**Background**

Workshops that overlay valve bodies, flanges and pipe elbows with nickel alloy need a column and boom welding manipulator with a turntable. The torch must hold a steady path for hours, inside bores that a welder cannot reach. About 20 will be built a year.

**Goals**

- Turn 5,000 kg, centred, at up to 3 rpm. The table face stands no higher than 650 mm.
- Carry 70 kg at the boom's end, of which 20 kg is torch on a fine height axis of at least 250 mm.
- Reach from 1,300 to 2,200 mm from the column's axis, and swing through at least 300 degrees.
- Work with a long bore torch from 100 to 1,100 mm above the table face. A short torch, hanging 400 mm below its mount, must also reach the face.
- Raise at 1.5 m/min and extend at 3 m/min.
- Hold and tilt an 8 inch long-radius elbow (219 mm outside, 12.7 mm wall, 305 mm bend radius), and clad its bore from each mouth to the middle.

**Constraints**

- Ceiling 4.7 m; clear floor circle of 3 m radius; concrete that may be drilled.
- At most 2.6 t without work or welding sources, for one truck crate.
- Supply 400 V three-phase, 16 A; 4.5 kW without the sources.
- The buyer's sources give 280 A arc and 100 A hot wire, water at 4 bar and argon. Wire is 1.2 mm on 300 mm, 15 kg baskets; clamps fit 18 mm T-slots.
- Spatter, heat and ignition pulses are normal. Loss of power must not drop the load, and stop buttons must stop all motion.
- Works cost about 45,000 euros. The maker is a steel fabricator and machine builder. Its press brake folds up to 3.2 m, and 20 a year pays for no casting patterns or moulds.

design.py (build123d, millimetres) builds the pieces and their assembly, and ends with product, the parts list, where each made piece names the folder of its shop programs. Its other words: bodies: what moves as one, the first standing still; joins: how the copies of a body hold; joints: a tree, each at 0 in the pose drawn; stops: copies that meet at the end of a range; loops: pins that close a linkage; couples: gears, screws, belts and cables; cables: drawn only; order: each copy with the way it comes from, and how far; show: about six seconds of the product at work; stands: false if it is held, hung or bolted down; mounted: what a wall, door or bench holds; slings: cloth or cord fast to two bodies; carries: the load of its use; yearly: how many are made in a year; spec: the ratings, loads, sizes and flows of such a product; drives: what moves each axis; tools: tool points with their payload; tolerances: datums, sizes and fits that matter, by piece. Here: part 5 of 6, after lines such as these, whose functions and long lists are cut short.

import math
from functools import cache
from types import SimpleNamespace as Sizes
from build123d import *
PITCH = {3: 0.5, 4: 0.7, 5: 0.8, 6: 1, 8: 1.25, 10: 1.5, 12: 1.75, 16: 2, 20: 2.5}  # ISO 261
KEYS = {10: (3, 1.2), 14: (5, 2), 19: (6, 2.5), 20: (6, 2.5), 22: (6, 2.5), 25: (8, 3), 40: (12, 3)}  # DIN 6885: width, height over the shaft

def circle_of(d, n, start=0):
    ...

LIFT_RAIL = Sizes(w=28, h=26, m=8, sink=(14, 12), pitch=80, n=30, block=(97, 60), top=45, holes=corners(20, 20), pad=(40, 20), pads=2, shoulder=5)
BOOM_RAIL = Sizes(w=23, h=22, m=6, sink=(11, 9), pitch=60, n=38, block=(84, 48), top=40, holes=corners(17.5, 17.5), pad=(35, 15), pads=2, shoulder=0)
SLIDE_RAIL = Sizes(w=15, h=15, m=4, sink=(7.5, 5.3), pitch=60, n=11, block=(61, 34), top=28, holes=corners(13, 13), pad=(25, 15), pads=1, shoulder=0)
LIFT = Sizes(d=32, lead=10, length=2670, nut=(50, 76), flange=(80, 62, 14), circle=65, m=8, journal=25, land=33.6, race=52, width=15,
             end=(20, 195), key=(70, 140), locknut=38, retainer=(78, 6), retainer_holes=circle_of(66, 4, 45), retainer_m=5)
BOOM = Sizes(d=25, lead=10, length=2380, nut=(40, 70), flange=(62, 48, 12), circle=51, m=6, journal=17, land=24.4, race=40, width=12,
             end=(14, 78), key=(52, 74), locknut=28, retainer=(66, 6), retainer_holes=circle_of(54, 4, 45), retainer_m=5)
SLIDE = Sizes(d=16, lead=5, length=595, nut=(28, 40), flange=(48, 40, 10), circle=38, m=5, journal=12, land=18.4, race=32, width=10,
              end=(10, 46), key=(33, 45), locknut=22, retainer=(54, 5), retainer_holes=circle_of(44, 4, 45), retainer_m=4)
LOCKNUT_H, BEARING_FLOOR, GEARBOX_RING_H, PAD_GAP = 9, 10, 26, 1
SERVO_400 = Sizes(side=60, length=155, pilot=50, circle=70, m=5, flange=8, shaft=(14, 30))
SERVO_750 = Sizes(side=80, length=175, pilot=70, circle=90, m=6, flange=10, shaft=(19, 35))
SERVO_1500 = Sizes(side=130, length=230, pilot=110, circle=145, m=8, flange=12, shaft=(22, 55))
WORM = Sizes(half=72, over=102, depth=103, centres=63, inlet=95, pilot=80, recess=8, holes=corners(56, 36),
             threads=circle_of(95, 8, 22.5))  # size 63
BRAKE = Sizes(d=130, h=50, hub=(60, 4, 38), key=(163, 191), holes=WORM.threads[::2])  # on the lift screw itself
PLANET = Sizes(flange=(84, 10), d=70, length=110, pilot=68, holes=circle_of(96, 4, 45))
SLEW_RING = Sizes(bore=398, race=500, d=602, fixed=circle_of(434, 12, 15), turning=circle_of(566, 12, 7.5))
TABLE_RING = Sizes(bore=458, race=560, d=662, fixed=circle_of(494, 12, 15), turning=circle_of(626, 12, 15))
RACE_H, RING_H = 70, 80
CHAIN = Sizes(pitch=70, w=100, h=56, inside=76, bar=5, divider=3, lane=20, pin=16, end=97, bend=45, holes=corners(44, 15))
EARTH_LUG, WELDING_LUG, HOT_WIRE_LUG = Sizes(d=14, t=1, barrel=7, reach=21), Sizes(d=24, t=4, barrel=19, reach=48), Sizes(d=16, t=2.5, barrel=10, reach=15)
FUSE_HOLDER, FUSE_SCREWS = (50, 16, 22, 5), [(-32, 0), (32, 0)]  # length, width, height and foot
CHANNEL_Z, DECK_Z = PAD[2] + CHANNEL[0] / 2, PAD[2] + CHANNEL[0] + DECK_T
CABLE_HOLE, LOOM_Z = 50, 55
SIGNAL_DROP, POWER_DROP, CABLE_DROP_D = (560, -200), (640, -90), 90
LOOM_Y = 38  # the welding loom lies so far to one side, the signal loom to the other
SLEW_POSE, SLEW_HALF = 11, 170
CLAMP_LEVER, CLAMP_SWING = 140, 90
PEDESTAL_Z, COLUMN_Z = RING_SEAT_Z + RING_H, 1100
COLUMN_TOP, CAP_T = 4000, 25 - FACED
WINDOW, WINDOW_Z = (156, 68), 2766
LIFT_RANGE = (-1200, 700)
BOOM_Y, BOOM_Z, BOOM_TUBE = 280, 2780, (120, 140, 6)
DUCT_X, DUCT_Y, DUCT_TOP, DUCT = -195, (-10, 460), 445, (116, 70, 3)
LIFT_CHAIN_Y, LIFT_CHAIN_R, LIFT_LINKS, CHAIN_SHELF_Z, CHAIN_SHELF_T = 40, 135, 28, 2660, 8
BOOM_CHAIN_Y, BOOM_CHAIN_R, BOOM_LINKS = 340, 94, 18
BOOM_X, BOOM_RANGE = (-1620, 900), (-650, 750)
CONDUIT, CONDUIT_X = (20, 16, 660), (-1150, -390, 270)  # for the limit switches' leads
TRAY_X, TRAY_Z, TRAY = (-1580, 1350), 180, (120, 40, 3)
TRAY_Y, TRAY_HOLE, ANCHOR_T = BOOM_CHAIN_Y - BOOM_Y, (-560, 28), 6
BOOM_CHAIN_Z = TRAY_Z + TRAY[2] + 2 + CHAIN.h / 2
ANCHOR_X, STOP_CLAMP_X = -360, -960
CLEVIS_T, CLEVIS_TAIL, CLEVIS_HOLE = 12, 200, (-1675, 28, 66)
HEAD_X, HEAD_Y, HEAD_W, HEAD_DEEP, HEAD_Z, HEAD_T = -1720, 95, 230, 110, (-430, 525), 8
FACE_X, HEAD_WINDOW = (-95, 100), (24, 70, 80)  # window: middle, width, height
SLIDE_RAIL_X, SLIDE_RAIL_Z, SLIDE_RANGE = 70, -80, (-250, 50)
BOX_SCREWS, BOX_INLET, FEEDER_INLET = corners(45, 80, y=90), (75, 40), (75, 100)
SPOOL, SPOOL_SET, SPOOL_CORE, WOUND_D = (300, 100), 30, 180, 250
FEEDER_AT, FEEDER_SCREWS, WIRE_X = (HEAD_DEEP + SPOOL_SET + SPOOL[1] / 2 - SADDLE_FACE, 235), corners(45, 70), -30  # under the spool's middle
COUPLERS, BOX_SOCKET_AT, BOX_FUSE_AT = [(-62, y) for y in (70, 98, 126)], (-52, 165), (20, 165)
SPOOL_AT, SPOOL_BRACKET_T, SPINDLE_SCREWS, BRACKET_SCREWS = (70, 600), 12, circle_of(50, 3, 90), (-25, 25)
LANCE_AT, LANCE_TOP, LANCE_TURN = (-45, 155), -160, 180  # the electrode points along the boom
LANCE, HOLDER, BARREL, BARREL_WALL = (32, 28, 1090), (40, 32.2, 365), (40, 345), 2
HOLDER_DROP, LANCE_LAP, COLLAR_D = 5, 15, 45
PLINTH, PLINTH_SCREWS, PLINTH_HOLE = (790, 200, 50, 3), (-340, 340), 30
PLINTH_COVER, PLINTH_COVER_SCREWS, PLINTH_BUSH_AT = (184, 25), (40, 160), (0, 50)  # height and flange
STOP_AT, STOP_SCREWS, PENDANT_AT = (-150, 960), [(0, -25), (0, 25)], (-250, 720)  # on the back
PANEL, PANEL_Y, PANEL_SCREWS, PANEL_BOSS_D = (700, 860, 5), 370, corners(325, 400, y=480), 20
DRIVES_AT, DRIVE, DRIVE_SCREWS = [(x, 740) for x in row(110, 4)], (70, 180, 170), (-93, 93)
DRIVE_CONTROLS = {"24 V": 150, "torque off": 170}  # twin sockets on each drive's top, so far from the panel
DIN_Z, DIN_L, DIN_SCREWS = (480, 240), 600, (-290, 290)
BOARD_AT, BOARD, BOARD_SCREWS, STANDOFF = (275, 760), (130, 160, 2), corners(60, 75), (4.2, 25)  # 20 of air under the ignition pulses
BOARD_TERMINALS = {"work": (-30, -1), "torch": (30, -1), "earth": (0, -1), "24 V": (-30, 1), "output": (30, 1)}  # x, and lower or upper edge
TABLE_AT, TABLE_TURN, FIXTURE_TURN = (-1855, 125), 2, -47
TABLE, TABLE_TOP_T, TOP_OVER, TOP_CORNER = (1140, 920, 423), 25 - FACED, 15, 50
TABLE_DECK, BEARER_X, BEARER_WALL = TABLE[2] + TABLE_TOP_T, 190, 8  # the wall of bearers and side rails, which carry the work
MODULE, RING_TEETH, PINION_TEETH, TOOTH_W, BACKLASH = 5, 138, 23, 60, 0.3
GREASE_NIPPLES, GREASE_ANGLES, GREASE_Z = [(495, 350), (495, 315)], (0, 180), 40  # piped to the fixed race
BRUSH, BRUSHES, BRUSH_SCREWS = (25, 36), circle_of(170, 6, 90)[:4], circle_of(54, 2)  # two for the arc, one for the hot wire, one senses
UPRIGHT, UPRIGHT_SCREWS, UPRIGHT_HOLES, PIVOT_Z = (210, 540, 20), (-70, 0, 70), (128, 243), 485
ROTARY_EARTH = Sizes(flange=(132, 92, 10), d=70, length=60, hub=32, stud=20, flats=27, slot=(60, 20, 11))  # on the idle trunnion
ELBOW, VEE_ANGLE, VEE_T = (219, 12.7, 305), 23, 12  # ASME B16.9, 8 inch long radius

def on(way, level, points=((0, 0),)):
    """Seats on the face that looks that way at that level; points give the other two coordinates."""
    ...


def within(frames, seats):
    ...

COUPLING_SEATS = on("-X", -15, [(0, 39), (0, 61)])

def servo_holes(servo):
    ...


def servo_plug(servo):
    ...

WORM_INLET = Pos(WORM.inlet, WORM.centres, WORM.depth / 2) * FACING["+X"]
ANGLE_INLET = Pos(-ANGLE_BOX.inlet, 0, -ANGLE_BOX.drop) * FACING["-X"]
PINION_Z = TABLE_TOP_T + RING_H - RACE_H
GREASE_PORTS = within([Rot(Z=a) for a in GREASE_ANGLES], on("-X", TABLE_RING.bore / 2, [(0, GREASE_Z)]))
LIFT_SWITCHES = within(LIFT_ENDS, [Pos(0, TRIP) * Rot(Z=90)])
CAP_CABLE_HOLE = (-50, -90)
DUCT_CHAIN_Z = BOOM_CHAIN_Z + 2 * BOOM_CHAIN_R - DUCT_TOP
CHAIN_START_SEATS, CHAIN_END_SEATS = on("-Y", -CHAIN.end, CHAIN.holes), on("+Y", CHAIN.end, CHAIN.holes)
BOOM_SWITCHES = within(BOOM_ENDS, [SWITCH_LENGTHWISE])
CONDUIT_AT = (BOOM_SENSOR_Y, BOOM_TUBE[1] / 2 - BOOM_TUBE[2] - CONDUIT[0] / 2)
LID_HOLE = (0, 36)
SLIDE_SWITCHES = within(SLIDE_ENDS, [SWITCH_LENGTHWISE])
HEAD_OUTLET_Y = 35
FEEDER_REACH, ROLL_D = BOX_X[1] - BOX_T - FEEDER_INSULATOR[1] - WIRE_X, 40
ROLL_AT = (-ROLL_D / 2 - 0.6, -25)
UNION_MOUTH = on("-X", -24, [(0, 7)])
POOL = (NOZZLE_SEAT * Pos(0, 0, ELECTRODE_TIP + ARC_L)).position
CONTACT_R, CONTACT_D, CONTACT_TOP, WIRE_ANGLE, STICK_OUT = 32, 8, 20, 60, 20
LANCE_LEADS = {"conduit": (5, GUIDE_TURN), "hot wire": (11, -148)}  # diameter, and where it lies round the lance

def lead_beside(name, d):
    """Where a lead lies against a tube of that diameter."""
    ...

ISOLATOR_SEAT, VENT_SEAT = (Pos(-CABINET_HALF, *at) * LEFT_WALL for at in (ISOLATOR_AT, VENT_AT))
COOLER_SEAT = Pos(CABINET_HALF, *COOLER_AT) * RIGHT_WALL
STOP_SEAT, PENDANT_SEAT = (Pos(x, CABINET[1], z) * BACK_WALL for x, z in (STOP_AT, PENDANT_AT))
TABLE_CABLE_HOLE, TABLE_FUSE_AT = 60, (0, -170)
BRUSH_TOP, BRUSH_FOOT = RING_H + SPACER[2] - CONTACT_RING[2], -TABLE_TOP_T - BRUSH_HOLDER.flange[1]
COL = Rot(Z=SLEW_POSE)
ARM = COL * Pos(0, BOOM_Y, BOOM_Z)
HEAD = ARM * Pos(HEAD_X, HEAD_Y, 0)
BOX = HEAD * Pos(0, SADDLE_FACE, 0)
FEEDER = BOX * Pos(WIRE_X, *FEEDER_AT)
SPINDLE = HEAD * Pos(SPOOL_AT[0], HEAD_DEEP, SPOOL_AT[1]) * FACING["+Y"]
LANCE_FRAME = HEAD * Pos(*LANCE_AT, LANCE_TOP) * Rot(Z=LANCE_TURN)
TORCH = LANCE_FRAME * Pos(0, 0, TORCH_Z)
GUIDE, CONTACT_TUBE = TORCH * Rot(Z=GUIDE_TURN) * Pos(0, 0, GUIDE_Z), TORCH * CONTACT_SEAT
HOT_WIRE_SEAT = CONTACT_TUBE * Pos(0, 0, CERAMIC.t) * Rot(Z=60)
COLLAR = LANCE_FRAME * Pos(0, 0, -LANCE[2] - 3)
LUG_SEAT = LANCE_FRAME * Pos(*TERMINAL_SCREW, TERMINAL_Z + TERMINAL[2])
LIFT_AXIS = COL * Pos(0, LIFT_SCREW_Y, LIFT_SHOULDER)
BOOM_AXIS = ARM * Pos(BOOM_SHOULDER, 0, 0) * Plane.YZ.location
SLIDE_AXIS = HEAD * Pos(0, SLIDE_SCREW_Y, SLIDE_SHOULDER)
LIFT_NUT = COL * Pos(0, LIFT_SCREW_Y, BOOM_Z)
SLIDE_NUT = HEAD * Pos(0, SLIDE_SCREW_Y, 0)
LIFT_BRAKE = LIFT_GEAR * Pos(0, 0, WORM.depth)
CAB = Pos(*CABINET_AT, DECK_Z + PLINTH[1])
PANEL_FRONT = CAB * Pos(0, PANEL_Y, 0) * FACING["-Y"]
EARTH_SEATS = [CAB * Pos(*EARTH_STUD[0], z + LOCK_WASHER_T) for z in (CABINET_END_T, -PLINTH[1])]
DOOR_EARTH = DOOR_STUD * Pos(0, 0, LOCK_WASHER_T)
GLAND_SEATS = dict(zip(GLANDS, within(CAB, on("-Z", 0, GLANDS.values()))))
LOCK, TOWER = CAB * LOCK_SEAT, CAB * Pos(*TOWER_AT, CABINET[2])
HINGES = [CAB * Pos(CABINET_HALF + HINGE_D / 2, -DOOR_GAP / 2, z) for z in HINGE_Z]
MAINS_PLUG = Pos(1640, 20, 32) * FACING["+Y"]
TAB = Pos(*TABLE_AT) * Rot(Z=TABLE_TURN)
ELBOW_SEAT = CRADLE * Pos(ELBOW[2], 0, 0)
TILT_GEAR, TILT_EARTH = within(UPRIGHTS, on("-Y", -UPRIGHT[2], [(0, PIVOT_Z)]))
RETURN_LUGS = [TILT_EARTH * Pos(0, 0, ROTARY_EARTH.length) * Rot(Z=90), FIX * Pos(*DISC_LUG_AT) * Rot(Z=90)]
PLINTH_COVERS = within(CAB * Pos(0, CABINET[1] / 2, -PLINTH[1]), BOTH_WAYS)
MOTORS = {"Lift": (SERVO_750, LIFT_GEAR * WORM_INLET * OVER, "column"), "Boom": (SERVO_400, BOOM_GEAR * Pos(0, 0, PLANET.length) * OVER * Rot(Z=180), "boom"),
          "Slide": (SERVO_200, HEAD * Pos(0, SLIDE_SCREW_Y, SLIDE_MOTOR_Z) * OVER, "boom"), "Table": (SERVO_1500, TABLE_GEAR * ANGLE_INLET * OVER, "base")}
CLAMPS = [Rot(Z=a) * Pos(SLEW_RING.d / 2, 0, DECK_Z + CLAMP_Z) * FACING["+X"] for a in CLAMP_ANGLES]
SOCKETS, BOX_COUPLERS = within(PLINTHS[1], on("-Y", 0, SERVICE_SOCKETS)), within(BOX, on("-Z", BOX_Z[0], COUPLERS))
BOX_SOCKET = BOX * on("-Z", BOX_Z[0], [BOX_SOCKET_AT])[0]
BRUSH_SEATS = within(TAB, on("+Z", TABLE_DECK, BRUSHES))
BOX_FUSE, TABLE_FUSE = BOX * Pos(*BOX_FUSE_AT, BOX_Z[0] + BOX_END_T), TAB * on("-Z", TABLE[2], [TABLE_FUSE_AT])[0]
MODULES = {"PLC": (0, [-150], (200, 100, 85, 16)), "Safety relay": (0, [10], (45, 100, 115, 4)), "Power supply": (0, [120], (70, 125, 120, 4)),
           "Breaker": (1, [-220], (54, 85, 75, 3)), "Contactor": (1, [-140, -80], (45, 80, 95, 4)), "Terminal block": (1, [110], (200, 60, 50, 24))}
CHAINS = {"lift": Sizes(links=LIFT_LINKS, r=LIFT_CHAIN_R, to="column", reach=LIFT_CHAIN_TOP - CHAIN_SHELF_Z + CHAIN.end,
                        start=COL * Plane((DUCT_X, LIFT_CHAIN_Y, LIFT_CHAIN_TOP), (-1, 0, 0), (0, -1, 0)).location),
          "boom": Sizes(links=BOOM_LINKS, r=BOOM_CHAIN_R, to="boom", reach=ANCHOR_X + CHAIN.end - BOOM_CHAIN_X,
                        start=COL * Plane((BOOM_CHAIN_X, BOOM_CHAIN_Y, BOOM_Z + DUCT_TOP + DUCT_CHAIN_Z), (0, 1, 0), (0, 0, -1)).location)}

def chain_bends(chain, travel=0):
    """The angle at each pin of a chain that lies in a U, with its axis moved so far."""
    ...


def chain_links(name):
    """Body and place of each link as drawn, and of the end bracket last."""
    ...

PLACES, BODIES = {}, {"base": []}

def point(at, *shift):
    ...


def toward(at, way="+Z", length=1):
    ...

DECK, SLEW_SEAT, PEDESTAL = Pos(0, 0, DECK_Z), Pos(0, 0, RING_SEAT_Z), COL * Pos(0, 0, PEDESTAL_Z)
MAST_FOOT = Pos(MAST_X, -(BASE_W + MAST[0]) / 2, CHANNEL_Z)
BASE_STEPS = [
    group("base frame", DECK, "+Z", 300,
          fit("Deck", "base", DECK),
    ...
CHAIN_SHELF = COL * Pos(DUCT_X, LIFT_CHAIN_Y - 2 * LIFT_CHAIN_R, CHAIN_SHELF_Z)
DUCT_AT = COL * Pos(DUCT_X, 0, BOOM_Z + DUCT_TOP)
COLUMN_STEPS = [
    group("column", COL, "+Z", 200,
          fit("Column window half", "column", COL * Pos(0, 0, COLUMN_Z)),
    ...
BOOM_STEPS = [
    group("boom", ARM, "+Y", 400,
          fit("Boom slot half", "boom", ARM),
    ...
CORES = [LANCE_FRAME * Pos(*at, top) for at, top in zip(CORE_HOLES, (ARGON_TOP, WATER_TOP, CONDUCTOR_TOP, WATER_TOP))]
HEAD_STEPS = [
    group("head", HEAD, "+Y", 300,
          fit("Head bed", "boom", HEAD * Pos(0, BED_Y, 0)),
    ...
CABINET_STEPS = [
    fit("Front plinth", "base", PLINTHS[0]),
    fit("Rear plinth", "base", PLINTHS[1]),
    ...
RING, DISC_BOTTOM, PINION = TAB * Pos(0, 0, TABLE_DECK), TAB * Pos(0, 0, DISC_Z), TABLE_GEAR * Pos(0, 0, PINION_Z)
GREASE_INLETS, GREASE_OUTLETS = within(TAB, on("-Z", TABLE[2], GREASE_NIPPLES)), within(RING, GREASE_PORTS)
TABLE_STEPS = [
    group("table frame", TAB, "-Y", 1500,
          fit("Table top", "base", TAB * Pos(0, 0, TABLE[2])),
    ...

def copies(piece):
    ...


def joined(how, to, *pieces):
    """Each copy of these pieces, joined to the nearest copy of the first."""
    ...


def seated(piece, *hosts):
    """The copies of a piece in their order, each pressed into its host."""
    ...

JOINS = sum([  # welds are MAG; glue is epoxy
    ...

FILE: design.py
    joined("glue", "Carriage plate", "Block dowel"),
    [[f"{name} bellows-1", f"Bellows frame-{k}", "glue"] for name, frames in (("Lower", (1, 2)), ("Upper", (3, 4))) for k in frames],
    joined("clamp", "Insulating bush", "Lance clamp"),
    joined("clamp", "Top-hat rail", *MODULES),  # each by its own spring clip
    # A grommet's groove and lips grip its wall
    seated("Loom bush", *["Ring seat"] * 2, *["Cable channel"] * 2, *["Column foot"] * 2, "Feeder case", "Cabinet floor", *copies("Plinth cover")),
    seated("Cable grommet", "Column cap", "Motor cover lid", "Cable tray", "Feeder floor", "Feeder case"),
    # Dowels are m6 in H7, and journals k5 in their bearings; drawn size on size
    seated("Dowel 12x36", *["Upper flange"] * 2, *["Table top"] * 2, *["Disc spacer"] * 2, *["Fixture base"] * 2),
    seated("Dowel 8x20", *sorted(copies("Carriage shelf") * 2), *["Head bridge"] * 2),
    joined("press", "Mounting panel", "Standoff"),  # self-clinching
    joined("press", "Spool hub", "Wire spool"),  # the adapter's catches hold the basket
    *[joined("press", f"{name} ball screw", f"{name} thrust bearing inner ring", f"{name} tail bearing inner ring") for name in ("Lift", "Boom", "Slide")],
    joined("magnet", "Cabinet shell", "Pendant"),
], [])
BODIES["slide screw"] += BODIES.pop("slide rotor")  # coupled directly


# ================================================================ joints
def hinge(name, fixed, moves, at, way="+Z", **words):
    return {"name": name, "type": "hinge", "on": fixed, "moves": moves, "at": point(at), "axis": toward(at, way), **words}


def slide(name, fixed, moves, at, way, travel, after):
    return {**hinge(name, fixed, moves, at, way, after=after), "type": "slide", "range": list(travel)}


def moved(name, travel):
    """An axis at that travel, with its drag chain rolled on; the first two links close the loop."""
    bends = zip(chain_bends(CHAINS[name]), chain_bends(CHAINS[name], travel))
    return {name: travel, **{f"{name} link {k + 1}": round(now - drawn, 4) for k, (drawn, now) in enumerate(bends) if k > 1}}


def chain_joints(name):
    links = chain_links(name)[:-1]
    before = ["carriage"] + [body for body, _ in links]
    return [hinge(body, fixed, body, at, "+X", limp=True, range=[round(limit - bend, 1) for limit in (-CHAIN.bend, CHAIN.bend)])
            for fixed, (body, at), bend in zip(before, links, chain_bends(CHAINS[name]))]


CLEAR_OF_WORK = moved("lift", 490)
UNCLAMPED, CLAMPED = ({"slew clamp 1": turn, "slew clamp 2": turn} for turn in (CLAMP_SWING, 0))
SLEW_RANGE = [-SLEW_HALF - SLEW_POSE, SLEW_HALF - SLEW_POSE]
JOINTS = [
    *[{**hinge(f"slew clamp {k + 1}", "base", f"slew clamp {k + 1}", at), "type": "screw", "pitch": PITCH[16], "range": [0, CLAMP_SWING]} for k, at in enumerate(CLAMPS)],
    hinge("slew", "base", "column", PEDESTAL, range=SLEW_RANGE, after={**UNCLAMPED, **CLEAR_OF_WORK}, holds_by=["Slew clamp screw-1", "Slew turning race-1"]),
    slide("lift", "column", "carriage", LIFT_NUT, "+Z", LIFT_RANGE, {**UNCLAMPED, "slew": 90}),
    slide("boom", "carriage", "boom", ARM, "+X", BOOM_RANGE, CLEAR_OF_WORK),
    slide("torch slide", "boom", "saddle", SLIDE_NUT, "+Z", SLIDE_RANGE, CLEAR_OF_WORK),
    hinge("table", "base", "table", RING, after=CLEAR_OF_WORK),
    hinge("tilt", "table", "cradle", TILT_GEAR, after=CLEAR_OF_WORK, holds_by=["Tilt worm-1", "Tilt worm wheel-1"]),
    hinge("wire feed", "saddle", "feed roll", FEEDER * Pos(0, *ROLL_AT), "-X"),
    hinge("spool", "boom", "spool", SPINDLE, holds_by=["Spool spindle-1", "Spool hub-1"]),
    hinge("lift screw", "column", "lift screw", LIFT_AXIS),
    hinge("boom screw", "boom", "boom screw", BOOM_AXIS),
    hinge("slide screw", "boom", "slide screw", SLIDE_AXIS),
    hinge("pinion", "base", "pinion", PINION),
    *[hinge(f"{name.lower()} rotor", MOTORS[name][2], f"{name.lower()} rotor", MOTORS[name][1]) for name in ("Lift", "Boom", "Table")],
    hinge("handwheel", "table", "handwheel", TILT_GEAR * WORM_INLET),
    hinge("door", "base", "door", HINGES[0], range=[0, 180], after={"door lock": 90}, lifts_off=True),
    hinge("door lock", "door", "door lock", LOCK, range=[0, 90]),
    *chain_joints("lift"),
    *chain_joints("boom"),
]
COUPLES = [
    {"follows": "lift screw", "drive": "lift", "ratio": -360 / LIFT.lead, "between": ["Lift ball screw-1", "Lift ball nut-1"], "unit": True},
    {"follows": "lift rotor", "drive": "lift screw", "ratio": 20, "between": ["Lift worm-1", "Lift worm wheel-1"], "unit": True},
    {"follows": "boom screw", "drive": "boom", "ratio": 360 / BOOM.lead, "between": ["Boom ball screw-1", "Boom ball nut-1"], "unit": True},
    {"follows": "boom rotor", "drive": "boom screw", "ratio": 10, "between": ["Boom sun shaft-1", "Boom planet carrier-1"], "unit": True},
    {"follows": "slide screw", "drive": "torch slide", "ratio": -360 / SLIDE.lead, "between": ["Slide ball screw-1", "Slide ball nut-1"], "unit": True},
    {"follows": "pinion", "drive": "table", "ratio": -RING_TEETH / PINION_TEETH, "between": ["Table pinion-1", "Table ring gear-1"]},
    {"follows": "table rotor", "drive": "pinion", "ratio": 160, "between": ["Table input shaft-1", "Table output shaft-1"], "unit": True},
    {"follows": "handwheel", "drive": "tilt", "ratio": 60, "between": ["Tilt worm-1", "Tilt worm wheel-1"], "unit": True},
]
DRIVES = [  # the motor's torque x ratio x efficiency, or less where its drive limits it to what gearbox and screw bear
    # The lift's figures are upward, with the screw in tension. Downward its drive trips as soon as the carriage's weight leaves the screw.
    {"joint": "lift", "by": ["Lift servo-1", "Lift rotor-1"], "rated": 15000, "peak": 25000, "speed": 25, "brake": True},
    {"joint": "boom", "by": ["Boom servo-1", "Boom rotor-1"], "rated": 3000, "peak": 4000, "speed": 50, "brake": True},
    {"joint": "torch slide", "by": ["Slide servo-1", "Slide rotor-1"], "rated": 700, "peak": 2100, "speed": 50, "brake": True},
    {"joint": "table", "by": ["Table servo-1", "Table rotor-1"], "rated": 2400, "peak": 4800, "speed": 18, "brake": True},
    {"joint": "wire feed", "by": ["Wire feeder-1", "Feed roll-1"], "rated": 5, "peak": 10, "speed": 670, "brake": False},
]


def travel_moves(name, start, end, step):
    return [{"move": moved(name, to + step), "seconds": abs(step) / 500, "steady": True} for to in range(start, end, step)]


def bore_pose(turn):
    """The table at that turn, with the boom where the arc voltage control brings it: the pool lies on the elbow's bore."""
    work, travel = (TAB * Rot(Z=turn) * TAB.inverse() * ELBOW_SEAT).inverse() * Rot(Z=ON_CENTRE), -60
    for _ in range(8):
        at = (work * Pos(*toward(ARM, "+X", travel)) * TORCH * Pos(POOL)).position
        travel += math.hypot(math.hypot(at.X, at.Z) - ELBOW[2], at.Y) - ELBOW[0] / 2 + ELBOW[1]
    return {"table": turn, **moved("boom", round(travel, 1))}


# The slew at which the torch's line of travel crosses the table's axis
ON_CENTRE = round(math.degrees(math.asin((BOOM_Y + HEAD_Y + LANCE_AT[1]) / math.hypot(*TABLE_AT)) + math.atan(TABLE_AT[1] / TABLE_AT[0])) - SLEW_POSE, 2)
SHOW = [
    {"move": UNCLAMPED, "seconds": 0.2},
    {"move": {"slew": ON_CENTRE, **moved("boom", -35)}, "seconds": 0.3},
    {"move": CLAMPED, "seconds": 0.2},
    *[{"move": {**bore_pose(turn), "wire feed": 100 * k, "spool": 100 * k * ROLL_D / WOUND_D}, "seconds": 0.1, "steady": True} for k, turn in enumerate(range(0, 361, 15))],
    *[{"move": moved("boom", travel), "seconds": 0.1} for travel in (-35, 0)],
    *travel_moves("lift", 0, 560, 70),
    *travel_moves("boom", 0, 420, 35),
    {"move": UNCLAMPED, "seconds": 0.2},
    {"move": {"slew": -25, "tilt": 22, "torch slide": -200, "table": 450}, "seconds": 0.8},
    {"move": {"slew": 0, "tilt": 0, "torch slide": 0, "table": 360}, "seconds": 0.8},
    {"move": CLAMPED, "seconds": 0.2},
    *travel_moves("boom", 420, 0, -35),
    *travel_moves("lift", 560, 0, -70),
]


# ================================================================ cables
BEND, WORLD = 70, Location()
# Diameter, colour and place of each cable in the two looms. They have their own bushes and their own lane of each drag chain; all signal cables are screened.
WELDING, SIGNAL = 1, -1
WELDING_LOOM = {"weld": (18, "black", (-6, 0)), "hot wire": (LANCE_LEADS["hot wire"][0], "grey", (9, 0)), "water in": (8, "#24333f", (4, 9)), "water out": (8, "#24333f", (4, -9)),
                "argon": (8, "black", (-4, 13)), "torch": (5, "black", (-3, -12))}
SIGNAL_LOOM = {"Lift": (10, "#5a3524", (-4, -10.5)), "Boom": (10, "#5a3524", (-4, 10.5)), "Slide": (10, "#5a3524", (-4, 0)), "feeder": (7, "black", (5, 0)),
               "brake": (5, "black", (-11, -5)), **{f"limit {k}": (4, "black", at) for k, at in enumerate([(4, 11), (4, -11), (3, 6), (3, -6), (8, 6), (8, -6)])}}
LOOM = WELDING_LOOM | SIGNAL_LOOM


def via(body, frame, *spots):
    """Corners of a cable's way; on no body, the cable hangs free there."""
    return [(body, (frame * Pos(*spot)).position) for spot in spots]


def cable(d, colour, *ways):
    """Runs straight from corner to corner, and bends round each."""
    way, through = sum(ways, []), []
    for k, ((first, a), (last, b)) in enumerate(zip(way, way[1:])):
        length, heading, start, end = (b - a).length, (b - a).normalized(), k == 0, k == len(way) - 2
        marks = [(first, 0 if start else BEND), (last, length if end else length - BEND)]
        if marks[1][1] - marks[0][1] < 10:
            marks = marks[:1] if start else marks[1:] if end else [(first, length / 2)]
        through += [[body, [round(v, 2) for v in a + heading * s], [round(v, 4) for v in heading]] for body, s in marks if body]
    return {"d": d, "finish": colour + " rubber", "through": through}


def in_loom(name, before, way, after):
    """A cable that keeps its place in the loom along that way."""
    d, colour, place = LOOM[name]
    headings = [(b - a).normalized() for (_, a), (_, b) in zip(way, way[1:])]
    beside, strand = Vector(*place), []
    for (body, spot), a, b in zip(way, headings[:1] + headings, headings + headings[-1:]):
        beside -= a * (beside.dot(a + b) / a.dot(a + b))
        strand.append((body, spot + beside))
    return cable(d, colour, before, strand, after)


def along_chain(name, aside, back=False):
    bodies, pins = zip(*chain_links(name))
    return [(body, (pin * Pos(aside, 0, 0)).position) for body, pin in zip(("carriage",) * back + bodies, pins)][::-1 if back else 1]


def riser(side):
    x, y = POWER_DROP if side == WELDING else SIGNAL_DROP
    aside = side * LOOM_Y
    return (via("base", WORLD, *[(x, y, z) for z in (420, 210, LOOM_Z)[side == WELDING:]], (430, aside, LOOM_Z), (0, aside, LOOM_Z), (0, aside, 150))
            + via("column", COL, (0, aside, COLUMN_Z - 150), (0, aside, 1300)))


def up_the_column(aside):
    x, y = CAP_CABLE_HOLE
    return via("column", COL, (aside - 85, -60, 1600), (aside - 85, -60, COLUMN_TOP - 500), (x + aside, y, COLUMN_TOP - 150), (x + aside, y, COLUMN_TOP + 110))


def chain_run(side):
    lane, window = side * CHAIN.lane, Pos(0, 0, WINDOW_Z)
    out = [(LOOM_Y, 0), (25, -225)] if side == WELDING else [(-LOOM_Y, 0), (-45, -170), (DUCT_X + lane, -180)]
    return (riser(side) + via("column", COL * window, *out) + via("column", CHAIN_SHELF, (lane, 0, WINDOW_Z - CHAIN_SHELF_Z - 30))
            + along_chain("lift", -lane, back=True) + via("carriage", DUCT_AT, (lane, LIFT_CHAIN_Y, -26))
            + via("carriage", DUCT_AT * Pos(lane - 15, BOOM_CHAIN_Y - lane, DUCT_CHAIN_Z), (0, -110), (0, 0), (110, 0))
            + along_chain("boom", -lane) + via("boom", ARM, (ANCHOR_X - 80, TRAY_Y - lane, BOOM_CHAIN_Z)))


def tray_run(side):
    lane, (x, y, _), aside = TRAY_Y - side * CHAIN.lane, CLEVIS_HOLE, IN_CLEVIS[side]
    return chain_run(side) + via("boom", ARM, (-700, lane, LOOM_IN_TRAY), (x, lane, LOOM_IN_TRAY), (x, y + aside, 110), (x, y + aside, aside))


def head_run(side):
    return tray_run(side) + via("boom", HEAD, (HEAD_WINDOW[0] - 12, HEAD_OUTLET_Y, IN_CLEVIS[side]))


def box_run(side):
    x, inlet = (160, BOX_INLET) if side == WELDING else (200, FEEDER_INLET)
    return (head_run(side) + via("boom", HEAD, (x + 20, HEAD_OUTLET_Y, IN_CLEVIS[side]), (x, 80, -90)) + via(None, HEAD, (x, 80, -300), (x, 200, -300))
            + via("saddle", BOX, (x, *inlet), (20, *inlet)))


def to_servo(name, behind):
    """Ends in an angled plug on the servo's socket."""
    servo, at, body = MOTORS[name]
    return via(body, at * servo_plug(servo), (0, behind, 6), (0, 0, 5))


def coil(body, frame, a, b, turns, rise):
    return via(body, frame, *[(a * x, b * y, rise * k / 8) for k, (x, y) in enumerate(circle_of(2, 8) * turns + [(1, 0)])])


def on_panel(*spots):
    return via("base", PANEL_FRONT, *spots)


def terminal(name, x, side, z, copy=0):
    """From a rail unit's upper or lower terminals out to the wiring lane."""
    rail, spots, (_, h, *_) = MODULES[name]
    return on_panel(*[(spots[copy] + x, DIN_Z[rail] + side * y, z) for y in (h / 2, LANE)])


def drive_socket(k, y, z=230):
    return on_panel(*[(DRIVES_AT[k][0] - 8, DRIVES_AT[k][1] + y, out) for out in (DRIVE[1] + 10, z)])


def daisy_chain(name, colour, source):
    """From a rail unit up beside the drives, and on from each drive's twin socket to the next."""
    z, top = DRIVE_CONTROLS[name], DRIVES_AT[0][1] + DRIVE[2] / 2
    ends = [source + on_panel((LANE_X, UPPER_LANE, z), (LANE_X, top + 55, z))]
    for x, _ in DRIVES_AT[::-1]:
        ends += [on_panel((x + 9, top + 55, z), (x + 9, top + 10, z)), on_panel((x - 9, top + 10, z), (x - 9, top + 55, z))]
    return [cable(5, colour, start, end) for start, end in zip(ends[::2], ends[1::2])]


def board_terminal(name, z):
    """From the board's lower edge down to the wiring lane, or from its upper edge over its top."""
    (x, edge), half, mouth = BOARD_TERMINALS[name], BOARD[1] / 2, STANDOFF[1] - PANEL[2] + 6
    return on_panel(*[(BOARD_AT[0] + x, BOARD_AT[1] + edge * y, out) for y, out in ((half - 4, mouth), (half + 35, mouth), (half + 80, z))])


def through_gland(name, below):
    return via("base", GLAND_SEATS[name], (0, 0, -90), (0, 0, below))


def through_plinth(end, y, z=0):
    """Outward through the bush of the right (0) or left (1) cover."""
    return via("base", PLINTH_COVERS[end], *[(PLINTH[0] / 2 + x, PLINTH_BUSH_AT[0] + y, PLINTH_BUSH_AT[1] + z) for x in (-40, 30)])


def to_fuse(body, seat, side):
    return via(body, seat, *[(side * (FUSE_HOLDER[0] / 2 - 6), 0, FUSE_HOLDER[2] + z) for z in (40, 0)])


def from_drive(k):
    return drive_socket(k, -50) + on_panel((DRIVES_AT[k][0] - 8, 300, 230))


def from_plc(k):
    return terminal("PLC", 12 * k - 90, -1, 60) + on_panel((12 * k - 240, DIN_Z[0] - LANE, 110))


def from_socket(k):
    return via("base", SOCKETS[k], (0, 0, -22), (0, 0, -70 - 15 * k))


def to_coupler(k):
    return via("saddle", [*BOX_COUPLERS, BOX_SOCKET][k], (0, 0, -70), (0, 0, -22))


def to_switch(body, seat, back):
    return via(body, seat, (0, 0, -back), (0, 0, 0))


def hose(name, colour, coupler, core, *spots):
    return cable(LOOM[name][0], colour, via("saddle", BOX_COUPLERS[coupler], (0, 0, 65)), via("saddle", BOX, *spots), via("saddle", CORES[core] * UNION_MOUTH[0], (0, 0, 45), (0, 0, 0)))


def down_the_lance(name, beside, *spots):
    """Out of the feeder box, past the clamps, and along holder, lance and barrel."""
    return (via("saddle", BOX * Pos(WIRE_X + beside, FEEDER_AT[0]), (0, 0, 50), (0, 0, -105)) + via("saddle", BOX, *spots)
            + via("saddle", LANCE_FRAME, (*lead_beside(name, HOLDER[0] + 2), -HOLDER[2]))
            + via("saddle", COLLAR * Pos(*lead_beside(name, COLLAR_D)), (0, 0, 150), (0, 0, -90)) + via("saddle", COLLAR, (*lead_beside(name, BARREL[0] + 2), -180)))


def to_lug(body, seat, lug, *spots):
    return via(body, seat * Pos(-lug.reach, 0, (lug.barrel + lug.t) / 2), *spots, (0, 0, 0))


def to_brush(k):
    return via("base", BRUSH_SEATS[k], (0, 0, 7 - TABLE_DECK), (0, 0, BRUSH_TOP - BRUSH[1]))


def to_table(y):
    return via("base", Pos(0, y, 7), (-330, -200), (-520 + y, -60), (-520 + y, 480), (-900, 620)) + via("base", TAB * Pos(0, y, 7), (650, 260), (300, 220))


LANE, LANE_X = 120, 290
UPPER_LANE, MIDDLE_LANE, LOWER_LANE = DIN_Z[0] + LANE, DIN_Z[0] - LANE, DIN_Z[1] - LANE
LOOM_IN_TRAY = TRAY_Z + TRAY[2] + 20
IN_CLEVIS = {WELDING: -13, SIGNAL: 20}
ISOLATOR_BACK = CAB * ISOLATOR_SEAT * Pos(0, 0, -45)

# Supply rails
#   400 V 3N, 16 A: plug, terminal block, isolator, breaker, two contactors in series, terminal block; from there 230 V, phase to neutral, to each drive
#   230 V, 2 A: breaker, terminal block, and from there with neutral and earth to the cabinet cooler
#   24 V, 10 A: power supply to PLC, safety relay, arc voltage board and, from drive to drive, the four brake outputs
#   Welding 280 A (350 A at 60%; 95 mm2) and hot wire 100 A (25 mm2), with water and argon and their valves: from sources outside, through the rear plinth
#   The current goes socket, chains, socket, lug, terminal, conductor, head, gas lens, collet, electrode, work, vees, idle trunnion, rotary earth, its 95 mm2 lead,
#   disc, contact ring, brushes, sockets: two brushes for the arc and one for the hot wire, each with a 25 mm2 lead. Feeder, spool and wire are insulated from the frame.
# Drives 1 to 4 feed lift (4.2 A, 13 A peak), boom (2.8 A), slide (1.6 A) and table (8 A, 24 A peak): one 10 mm cable each, 1.5 mm2 with brake and encoder cores
# Drive 1 also lets off the lift screw's safety brake (24 V, 1.3 A; 5 mm cable), which closes at rest and on any fault
# Cabinet, door and deck each have an earth stud; column, boom, head and table are earthed by the earth cores of their servos' cables
# The PLC drives the feeder (24 V, 3.4 A; 7 mm cable with its encoder) and the tower light, and reads the six limit switches (4 mm leads), pendant and arc voltage
# The arc voltage is sensed at the head and at the fourth brush, behind a 0.5 A fuse each; it steers the boom in a bore, and the torch slide on a face
# Both stop buttons open the safety relay, which drops each drive's two torque-off channels, both contactors, the feeder and the sources' enable; the brakes close without power
CABLES = [
    in_loom("Lift", from_drive(0), riser(SIGNAL), up_the_column(-3) + via("column", COL, (-60, -220, COLUMN_TOP + 90)) + to_servo("Lift", 120)),
    in_loom("brake", drive_socket(0, -35, 245) + on_panel((DRIVES_AT[0][0] - 8, 300, 245)), riser(SIGNAL),
            up_the_column(5) + via("column", LIFT_BRAKE * Rot(Z=-45), *[(BRAKE.d / 2 + x, 0, BRAKE.h / 2) for x in (50, 0)])),
    in_loom("Boom", from_drive(1), chain_run(SIGNAL), via("boom", ARM * Pos(0, TRAY_Y), (*TRAY_HOLE, BOOM_CHAIN_Z + 5), (*TRAY_HOLE, 140), (1330, TRAY_HOLE[1], 150))
            + via("boom", ARM, (1330, *LID_HOLE)) + to_servo("Boom", 0)[1:]),
    in_loom("Slide", from_drive(2), head_run(SIGNAL), via("boom", HEAD, (0, HEAD_OUTLET_Y, 200)) + to_servo("Slide", -60)),
    in_loom("feeder", from_plc(6), box_run(SIGNAL), via("saddle", FEEDER, (40, 0, -90), (40, 0, -38))),
    *[in_loom(f"limit {k}", from_plc(k), riser(SIGNAL), via("column", COL, (70, 0, 1400)) + to_switch("column", COL * seat, 50 + 10 * k)) for k, seat in enumerate(LIFT_SWITCHES)],
    *[in_loom(f"limit {k}", from_plc(k), tray_run(SIGNAL), via("boom", ARM, (BOOM_X[0] + 40, *CONDUIT_AT), (x, *CONDUIT_AT)) + to_switch("boom", ARM * seat, 34))
      for k, seat, x in zip((2, 3), BOOM_SWITCHES, (CONDUIT_X[2] + CONDUIT[2] / 2 + 30, CONDUIT_X[0] + CONDUIT[2] / 2 + 30))],
    *[in_loom(f"limit {k}", from_plc(k), head_run(SIGNAL), to_switch("boom", HEAD * seat, 36)) for k, seat in enumerate(SLIDE_SWITCHES, 4)],
    *[in_loom(name, from_socket(k), box_run(WELDING), to_coupler(k)) for k, name in enumerate(("argon", "water in", "water out", "weld"))],
    in_loom("hot wire", from_socket(4), box_run(WELDING), down_the_lance("hot wire", 3, (-35, 78, -160), (-30, 76, -410))
            + via("saddle", HOT_WIRE_SEAT, (-HOT_WIRE_LUG.reach, 0, 50), (-HOT_WIRE_LUG.reach, 0, 22))),
    in_loom("torch", board_terminal("torch", 130) + on_panel((LANE_X + 25, 150, 130)) + through_gland("torch", 70), box_run(WELDING), to_fuse("saddle", BOX_FUSE, 1)),
    cable(5, "black", to_fuse("saddle", BOX_FUSE, -1)[::-1], via("saddle", BOX_SOCKET, (7, 0, -26))),
    # Torch and wire
    hose("argon", "black", 0, 0, (*COUPLERS[0], -140), (0, 100, -140), (40, 80, -50)),
    hose("water in", "#1f5a82", 1, 1, (*COUPLERS[1], -260), (-5, 100, -260), (65, 75, -73)),
    hose("water out", "#1f5a82", 2, 3, (*COUPLERS[2], -240), (0, 120, -240), (25, 90, -73)),
    cable(18, "black", via("saddle", BOX_SOCKET, (0, 0, 4), (0, 0, 100)), via("saddle", BOX, (110, BOX_SOCKET_AT[1], -110)), to_lug("saddle", LUG_SEAT, WELDING_LUG, (-75, 0, 0))),
    {**cable(1.2, "", via("boom", SPINDLE, (-WOUND_D / 2, 0, SPOOL_SET + SPOOL[1] / 2)), via("saddle", FEEDER, (0, 0, 220), (0, 0, -65))), "finish": "stainless steel"},
    cable(LANCE_LEADS["conduit"][0], "#c9c4b8", via("saddle", FEEDER, (0, 0, -65)), down_the_lance("conduit", -5.5, (-50, 74, -160), (-55, 72, -410)),
          via("saddle", CONTACT_TUBE, (0, 0, CONTACT_TOP + 30), (0, 0, CONTACT_TOP))),
    # Table: servo, the lead past the tilt axis, the three returns, and the work's sense lead, whose spare length hangs on the pedestal and is taken down for a wide slew
    cable(10, "#5a3524", from_drive(3), through_gland("table", 110), via("base", Pos(*SIGNAL_DROP), (22, -22, 200), (22, -22, 7)), to_table(-40), via("base", TAB, (-120, 170, 7)), to_servo("Table", 150)),
    cable(18, "black", to_lug("table", RETURN_LUGS[0], WELDING_LUG, (WELDING_LUG.reach + 12 - PIVOT_Z, 0, 0))[::-1], to_lug("table", RETURN_LUGS[1], WELDING_LUG)),
    *[cable(11, "black", from_socket(socket), via("base", Pos(*POWER_DROP), (*at, 200), (*at, 7)), to_table(13 * k + 13), to_brush(k))
      for k, (socket, at) in enumerate(((5, (20, -26)), (5, (29, -15)), (6, (33, -2))))],

    cable(7, "#b9683f", board_terminal("work", 130), on_panel((LANE_X - 35, 150, 130)), through_gland("work", 150), via("base", WORLD, (580, -150, 150)), through_plinth(1, -8),
          via("base", WORLD, (420, -60, 120), (425, 390, 116), (-330, 420, 116), (-330, 40, 116), (-320, 0, 300)),
          coil("column", Rot(Z=41) * Plane((-262, 138, 750), (0, 0, -1), (-1, 0, 0)).location, 220, 55, 3, 8),
          via("base", WORLD, (-160, -250, 340), (-150, -295, 125), (-480, -385, 125), (-580, -380, 7)), to_table(-60)[1:], via("base", TAB, (*TABLE_FUSE_AT, 7)), to_fuse("base", TABLE_FUSE, 1)),
    cable(5, "#b9683f", to_fuse("base", TABLE_FUSE, -1)[::-1], via("base", BRUSH_SEATS[3], (0, 0, -85)), to_brush(3)[1:]),
    # Grease lines, and the control lead to the welding sources
    *[cable(6, "black", via("base", inlet, (0, 0, 18), (0, 0, 110)), via("base", TAB, (150, 30 * side, TABLE[2] - 110), (10 * side, 0, TABLE[2] - 110), (10 * side, 0, TABLE_DECK + GREASE_Z)),
            via("base", outlet, (0, 0, 18))) for inlet, outlet, side in zip(GREASE_INLETS, GREASE_OUTLETS, (1, -1))],
    cable(6, "yellow", terminal("Safety relay", 0, -1, 80), through_gland("sources", 80), from_socket(7)[::-1]),
    # Pendant, by way of the mast and a coil on the deck
    cable(8, "#cfc8bc", via("base", CAB * PENDANT_SEAT, (0, -120, 28), (0, -190, 28)), via("base", WORLD, (420, 50, 840)),
          via("base", MAST_FOOT, (-20, 10, 592), (150, -5, 585), (30, -10, 380), (25, 30, 60)), coil("base", Pos(305, -290, DECK_Z + 5) * Rot(Z=-90), 105, 105, 4, 9),
          via("base", WORLD, (425, -340, 160)), through_plinth(1, 8)[::-1], via("base", WORLD, (560, -270, 160)), through_gland("pendant", 150)[::-1], from_plc(7)[::-1]),
    # Cabinet
    cable(14, "#cfc8bc", via("base", MAINS_PLUG, (0, 0, 0), (0, 0, -80)), via("base", WORLD, (1560, -160, 125)), through_plinth(0, 0)[::-1], through_gland("mains", 150)[::-1],
          terminal("Terminal block", 60, -1, 20)[::-1]),
    cable(9, "black", terminal("Terminal block", 60, 1, 28), on_panel((-LANE_X, MIDDLE_LANE, 28)), via("base", ISOLATOR_BACK, (7, 0, -65), (7, 0, 0))),
    cable(9, "black", terminal("Breaker", 0, 1, 44), on_panel((-LANE_X, MIDDLE_LANE, 44)), via("base", ISOLATOR_BACK, (-7, 0, -65), (-7, 0, 0))),
    cable(9, "black", terminal("Breaker", 15, -1, 50), terminal("Contactor", 0, -1, 50)[::-1]),
    cable(9, "black", terminal("Contactor", -8, 1, 70), terminal("Contactor", -8, 1, 70, 1)[::-1]),
    cable(9, "black", terminal("Contactor", 0, -1, 28, 1), terminal("Terminal block", -60, -1, 28)[::-1]),
    *[cable(7, "black", terminal("Terminal block", -12 * k, 1, 14), on_panel((210 + 9 * k, MIDDLE_LANE, 14 + 8 * k), (210 + 9 * k, UPPER_LANE, 110 + 9 * k), (x, UPPER_LANE, 110 + 9 * k),
                                                                             (x, y - DRIVE[2] / 2, 110 + 9 * k))) for k, (x, y) in enumerate(DRIVES_AT)],
    cable(7, "black", terminal("Breaker", -15, -1, 16), on_panel((-20, LOWER_LANE, 16), (-20, MIDDLE_LANE, 60)), terminal("Power supply", 0, -1, 60)[::-1]),
    cable(4, "black", terminal("Breaker", 0, -1, 38), terminal("Terminal block", 20, -1, 32)[::-1]),  # the cooler's phase
    cable(7, "black", terminal("Terminal block", 20, 1, 30), on_panel((LANE_X, MIDDLE_LANE, 70)), via("base", CAB * COOLER_SEAT, (0, -200, -110), (0, -200, 0))),
    cable(5, "green-yellow", terminal("Terminal block", 90, -1, 20), to_lug("base", EARTH_SEATS[0], EARTH_LUG, (-50, 0, 66), (-50, 0, 0))),
    cable(5, "green-yellow", terminal("Terminal block", 80, -1, 20), through_gland("earth", 195), to_lug("base", EARTH_SEATS[1], EARTH_LUG, (-50, 0, 0))),
    cable(5, "green-yellow", terminal("Terminal block", 97, -1, 30), via("base", CAB, (350, 120, 60)), via(None, CAB, (250, 40, 40)), to_lug("door", DOOR_EARTH, EARTH_LUG, (-50, 0, 0))),
    cable(5, "green-yellow", board_terminal("earth", 100), on_panel((BOARD_AT[0], MIDDLE_LANE, 100)), terminal("Terminal block", 95, 1, 30)[::-1]),
    cable(4, "yellow", terminal("PLC", -6, -1, 48), terminal("Safety relay", -18, -1, 48)[::-1]),  # the pendant's stop cores, and the feeder's switched supply
    *[cable(5, "blue", terminal("Power supply", x, 1, z), end[::-1]) for x, z, end in
      ((-20, 40, terminal("Safety relay", 12, 1, 40)), (0, 50, terminal("PLC", 80, 1, 50)), (20, 50, board_terminal("24 V", 50) + on_panel((BOARD_AT[0] - 70, 900, 60), (BOARD_AT[0] - 70, UPPER_LANE, 50))))],
    *daisy_chain("24 V", "blue", terminal("Power supply", 10, 1, 90)),
    *daisy_chain("torque off", "yellow", terminal("Safety relay", 0, 1, 90)),
    cable(4, "grey", board_terminal("output", 60), on_panel((BOARD_AT[0] - 70, 915, 70), (BOARD_AT[0] - 70, UPPER_LANE, 62)), terminal("PLC", 60, 1, 30)[::-1]),
    *[cable(4, "blue", terminal("Safety relay", 20 * k - 10, -1, 50 + 8 * k), terminal("Contactor", 14, 1, 50 + 8 * k, k)[::-1]) for k in range(2)],
    cable(6, "purple", terminal("PLC", -60, 1, 60), on_panel((-210, UPPER_LANE, 250)), drive_socket(0, 50, 250)[::-1]),
    *[cable(6, "purple", drive_socket(k, 0), drive_socket(k + 1, 50)[::-1]) for k in range(3)],
    cable(6, "yellow", via("base", CAB * STOP_SEAT, (0, 0, 0), (0, 0, -100)), on_panel((-240, STOP_AT[1], 70), (-240, UPPER_LANE, 70)), terminal("Safety relay", -12, 1, 70)[::-1]),
    cable(6, "grey", via("base", TOWER, (0, 0, 0), (0, 0, -60)), on_panel((-260, 1000, 40), (-260, UPPER_LANE, 40)), terminal("PLC", -30, 1, 40)[::-1]),
]

# ================================================================ pieces
STEEL, SHEET, ALUMINIUM, STAINLESS = "mild steel S235", "steel DC01", "aluminium 6061-T6", "stainless steel 304"
RED, BLACK, WHITE = "#c8202a paint", "#17181b paint", "#e6e2da paint"
MADE = {
    (STEEL, RED): ["Deck", "Ring seat", "Side channel", "Cross channel", "Cable channel", "Foot pad", "Slew stop", "Slew clamp block", "Lower flange", "Stop pin", "Pedestal tube",
                   "Pedestal rib", "Upper flange", "Column window half", "Column rail half", "Column foot", "Column cap", "Lift rail pad", "Chain shelf", "Duct post",
                   "Lift end stop", "End stop", "Guard lug", "Lead conduit", "Boom slot half", "Boom tray half", "Boom rail pad",
                   "Boom end plate", "Clevis plate", "Clevis face", "Tray web", "Chain anchor", "Head bed", "Slide rail pad", "Head front side", "Head rear side", "Head bridge",
                   "Head top", "Head bottom", "Spool bracket", "Table top", "Table leg", "Table bearer", "Table side rail", "Table end rail", "Mesh strip", "Table foot"],
    (SHEET, RED): ["Cable duct", "Duct end", "Duct floor", "Cable tray"],
    (STEEL, BLACK): ["Cable mast", "Motor cover", "Feeder floor", "Feeder roof", "Gear guard", "Slot backing",
                     "Fixture upright", "Cradle back", "Cradle vee", "Cradle post", "Cradle cheek", "Drive trunnion", "Idle trunnion", "Clamp bridge"],
    (SHEET, BLACK): ["Bellows frame", "Motor cover lid", "Upper head cover", "Lower head cover", "Feeder case", "Feeder door", "Front plinth",
                     "Rear plinth", "Plinth cover", "Side mesh", "End mesh"],
    (SHEET, WHITE): ["Cabinet shell", "Cabinet floor", "Cabinet roof", "Cabinet lip", "Cabinet door"],
    (STEEL, WHITE): ["Panel boss"],
    (STEEL, "zinc steel"): ["Carriage plate", "Carriage shelf", "Lift striker", "Boom striker", "Slide striker", "Lock cam", "End washer"],
    ("structural steel S355", "zinc steel"): ["Stop clamp"],
    (STEEL, "blackened steel"): ["Lift bearing housing", "Boom bearing housing", "Lift retainer", "Boom retainer", "Slide retainer", "Lift nut housing", "Boom nut housing",
                                 "Lift gearbox ring", "Boom gearbox ring"],
    (STEEL, "steel"): ["Table disc", "Disc spacer", "Fixture base", "Jack nut", "Block packer", "Lift tail shim", "Boom tail shim"],
    ("aluminium 5052-H32", "aluminium"): ["Mounting panel"],
    ("alloy steel 42CrMo4", "blackened steel"): ["Table pinion"],
    (ALUMINIUM, "aluminium"): ["Lift tail block", "Boom tail block", "Slide tail block", "Slide nut housing", "Slide bearing block", "Slide motor bracket", "Saddle", "Lance clamp"],
    (STAINLESS, "stainless steel"): ["Lance tube", "Lance holder", "Torch barrel", "Barrel collar", "Wire guide", "Lance spring", "Brush spring"],
    ("copper", "copper"): ["Torch head", "Water plug", "Core tube", "Argon tube", "Conductor", "Contact ring"],
    ("brass C360", "brass"): ["Lance terminal"],
    ("phenolic laminate", "#6b3a1e plastic"): ["Insulating bush", "Lance cap", "Brush holder"],
    ("FR4", "green plastic"): ["Arc voltage board"],
}


def threads(seats, m, depth, male=False, pitch=None):
    return [{"male": male, "d": m, "pitch": pitch or PITCH[m], "from": point(at), "to": point(at, 0, 0, -depth)} for at in seats]


def bought(name, finish, grams, *tapped, material="steel", **words):
    return {"bought": name, "finish": finish, "material": material, "grams": grams, "threads": sum(tapped, []), **words}


def axis_parts(name, rail, size, screw, bearing_size, nut_words, grams):
    """Rails, blocks, screw, nut and bearings of one linear axis."""
    guide, drive = f"profile rail size {size} with ball blocks", f"ball screw {screw.d} x {screw.lead}, ends machined, with {nut_words}"
    thrust, tail, fine = f"angular contact ball bearing 72{bearing_size}", f"deep groove ball bearing 62{bearing_size}-2RS", 1.5 if screw.journal > 20 else 1
    return {f"{name} rail": bought(guide, "steel", grams[0]),
            f"{name} block": bought(guide, "steel", grams[1], threads(on("+Z", rail.top, rail.holes), rail.m, 1.5 * rail.m)),
            f"{name} ball screw": bought(drive, "steel", grams[2], threads(on("+Z", 2 * screw.width + LOCKNUT_H + 2), screw.journal, LOCKNUT_H + 5, True, fine)),
            f"{name} ball nut": bought(drive, "steel", grams[3]),
            f"{name} thrust bearing inner ring": bought(thrust, "steel", 0.4 * grams[4]),
            f"{name} thrust bearing outer ring": bought(thrust, "steel", 0.6 * grams[4]),
            f"{name} tail bearing inner ring": bought(tail, "steel", 0.4 * grams[4]),
            f"{name} tail bearing outer ring": bought(tail, "steel", 0.6 * grams[4]),
            f"{name} key": {"bought": f"parallel key DIN 6885 {KEYS[screw.end[0]][0]} x {screw.key[1] - screw.key[0]}", "finish": "steel", "material": "steel"},
            f"{name} locknut": bought(f"slotted locknut KMK M{screw.journal} x {fine} with locking screw", "blackened steel", screw.journal, threads(on("+Z", LOCKNUT_H), screw.journal, LOCKNUT_H, pitch=fine))}


def servo_parts(name, rating, grams):
    sold_as = f"AC servo motor 230 V {rating}, 3000 rpm, multi-turn absolute encoder"
    return {f"{name} servo": bought(sold_as, "#202226 paint", 0.75 * grams, material="aluminium"), f"{name} rotor": bought(sold_as, "steel", 0.25 * grams)}


def servo_threads(face, servo):
    return threads(within(face, on("+Z", 0, servo_holes(servo))), servo.m, 2 * servo.m)


LIFT_BOX, TILT_BOX, BOOM_BOX, TABLE_BOX = "worm gearbox size 63, 20:1", "self-locking worm gearbox size 63, 60:1", "planetary gearbox size 70, 10:1", "right-angle planetary gearbox size 180, 160:1"
DRAG_CHAIN, TOWER_LIGHT, FEED_UNIT = "drag chain 45 x 75, pitch 70, with dividers", "tower light 24 V 5 W", "four-roll wire feeder with insulated gear motor 24 V 80 W and encoder"
SAFETY_BRAKE, EARTH_COUPLING = "spring-applied safety brake 24 V 30 W, 16 N m", "rotary welding earth coupling 600 A"
TABLE_BEARING = "four-point ball slewing bearing 458 x 700 x 80, 138 teeth module 5, with pin holes"
SCREW_STANDARDS, STUD = {"Screw": "ISO4762", "Button screw": "ISO7380", "Set screw": "ISO4026"}, on("+Z", 0)
BOUGHT = {
    **{name: {"bought": name.replace(kind, standard)} for name in PLACES for kind, standard in SCREW_STANDARDS.items() if name.startswith(kind)},
    "Nut M8": {"bought": "ISO4032 M8"}, "Nut M12": {"bought": "ISO4032 M12"}, "Standoff": {"bought": f"STANDOFF M3x{STANDOFF[1]}"},
    "Dowel 8x20": {"bought": "ISO2338 8x20"}, "Dowel 12x36": {"bought": "ISO2338 12x36"},
    "Block dowel": bought("hardened dowel 12 h6 x 36", "steel", 32),
    "Eye bolt M16": bought("eye bolt DIN 580 M16", "zinc steel", 280, threads(STUD, 16, 19, True)),
    "Eye bolt M12": bought("eye bolt DIN 580 M12", "zinc steel", 180, threads(STUD, 12, 20, True)),
    **axis_parts("Lift", LIFT_RAIL, 30, LIFT, "05", "flange nut and safety nut", (10750, 880, 15500, 1400, 130)),
    **axis_parts("Boom", BOOM_RAIL, 25, BOOM, "03", "flange nut", (7300, 510, 8400, 520, 65)),
    **axis_parts("Slide", SLIDE_RAIL, 15, SLIDE, "01", "flange nut", (960, 180, 930, 190, 37)),
    **servo_parts("Lift", "750 W 2.4 N m, brake 3.2 N m", 3400),
    **servo_parts("Boom", "400 W 1.27 N m, brake 1.5 N m", 1900),
    **servo_parts("Slide", "200 W 0.64 N m, brake 1.5 N m", 1400),
    **servo_parts("Table", "1500 W 4.8 N m, brake 8 N m", 9000),
    "Lift gearbox": bought(LIFT_BOX, "aluminium", 3600, servo_threads(WORM_INLET, SERVO_750), threads(on("+Z", WORM.depth, WORM.threads), 8, 12), material="aluminium"),
    "Safety brake": bought(SAFETY_BRAKE, "zinc steel", 2200), "Brake rotor": bought(SAFETY_BRAKE, "steel", 400),
    "Brake key": bought("parallel key DIN 6885 6 x 28", "steel", 8),
    "Rotary earth housing": bought(EARTH_COUPLING, "brass", 2300, threads(on("+Z", ROTARY_EARTH.length), 8, 18), material="brass"),
    "Rotary earth shaft": bought(EARTH_COUPLING, "copper", 500, threads(on("+Z", -1), 16, ROTARY_EARTH.stud, True), material="copper"),
    "Lift worm wheel": bought(LIFT_BOX, "blackened steel", 2000), "Lift worm": bought(LIFT_BOX, "steel", 600),
    "Tilt gearbox": bought(TILT_BOX, "aluminium", 3400, material="aluminium"),
    "Tilt worm wheel": bought(TILT_BOX, "blackened steel", 2000), "Tilt worm": bought(TILT_BOX, "blackened steel", 900, threads(on("+Z", 70), 8, 18)),
    "Boom gearbox": bought(BOOM_BOX, "aluminium", 1000, servo_threads(Pos(0, 0, PLANET.length), SERVO_400)),
    "Boom planet carrier": bought(BOOM_BOX, "steel", 450), "Boom sun shaft": bought(BOOM_BOX, "steel", 120),
    "Table gearbox": bought(TABLE_BOX, "#3a4a66 paint", 24000, servo_threads(ANGLE_INLET, SERVO_1500)),
    "Table output shaft": bought(TABLE_BOX, "steel", 6000, threads(on("+Z", PINION_Z + TOOTH_W - 1), 12, 28)), "Table input shaft": bought(TABLE_BOX, "steel", 400),
    "Coupling": bought("bellows coupling 10 / 14 with keyed hubs", "aluminium", 60, threads(COUPLING_SEATS, 4, 10), material="aluminium"),
    "Slew fixed race": bought("four-point ball slewing bearing 398 x 602 x 80", "steel", 38000),
    "Slew turning race": bought("four-point ball slewing bearing 398 x 602 x 80", "steel", 46000, threads(on("+Z", RING_H, SLEW_RING.turning), 16, 34)),
    "Table fixed race": bought(TABLE_BEARING, "steel", 43000, threads(GREASE_PORTS, 8, 10)),
    "Table ring gear": bought(TABLE_BEARING, "blackened steel", 62000, threads(on("+Z", RING_H, TABLE_RING.turning), 16, 34)),
    "Slew clamp screw": bought("indexing clamp lever 140, screw M16 x 70 with brass tip", "blackened steel", 480, threads(on("+Z", 70), 16, 65, True)),
    "Tommy screw": bought("tommy screw DIN 6304 M10", "zinc steel", 110, threads(on("+Z", 45), 10, 45, True)),
    "Limit switch": bought("inductive limit switch 24 V 0.2 A with M8 plug", "#d9a514 plastic", 30, material="PBT"),
    "Buffer": bought("polyurethane buffer 20 x 25, 90 Shore A, with M6 stud", "black rubber", 15, threads(STUD, 6, 12, True), material="rubber"),
    "Lift buffer": bought("polyurethane buffer 40 x 25, 90 Shore A, with M8 stud", "black rubber", 60, threads(STUD, 8, 16, True), material="rubber"),
    "Lower bellows": bought("way cover bellows, spatter-proof coated fabric, 2450 drawn out", "black fabric", 1100, material="fabric"),
    "Upper bellows": bought("way cover bellows, spatter-proof coated fabric, 2450 drawn out", "black fabric", 1100, material="fabric"),
    "Chain link": bought(DRAG_CHAIN, "black plastic", 130, material="PA6"), "Chain pin": bought(DRAG_CHAIN, "#e0b43c plastic", 3, material="PA6"),
    "Chain start": bought(DRAG_CHAIN, "black plastic", 190, threads(CHAIN_START_SEATS, 5, 16), material="PA6"),
    "Chain end": bought(DRAG_CHAIN, "black plastic", 180, threads(CHAIN_END_SEATS, 5, 16), material="PA6"),
    "Wire feeder": bought(FEED_UNIT, "aluminium", 2600, threads(on("+X", FEEDER_REACH, FEEDER_SCREWS), 6, 12), material="aluminium"), "Feed roll": bought(FEED_UNIT, "steel", 170),
    "Spool spindle": bought("spool hub with friction brake and basket adapter", "black plastic", 700, threads(on("-Z", 0, SPINDLE_SCREWS), 8, 16)),
    "Spool hub": bought("spool hub with friction brake and basket adapter", "black plastic", 600, material="PA6"),
    "Wire spool": bought("nickel alloy 625 wire 1.2 mm on basket B300, part used", "stainless steel", 11000),
    "Coupler": bought("bulkhead quick coupler M12", "brass", 110, threads(STUD, 12, 22, True), material="brass"),
    "Welding socket": bought("insulated welding panel socket 70-95, 500 A", "black plastic", 90, threads(STUD, 20, 18, True, 1.5), material="PA6"),
    "Control socket": bought("circular panel socket, 12 poles, 24 V", "black plastic", 30, threads(STUD, 20, 18, True, 1.5), material="PA6"),
    "Socket nut": bought("panel nut M20 x 1.5", "black plastic", 4, threads(on("+Z", 10), 20, 10, pitch=1.5), material="PA6"),
    "Wire inlet": bought("insulating wire inlet M12", "black plastic", 5, threads(STUD, 12, 18, True), material="PA6"),
    "Lance liner": bought("PTFE tube 27 x 25", "white plastic", 240, material="PTFE"),
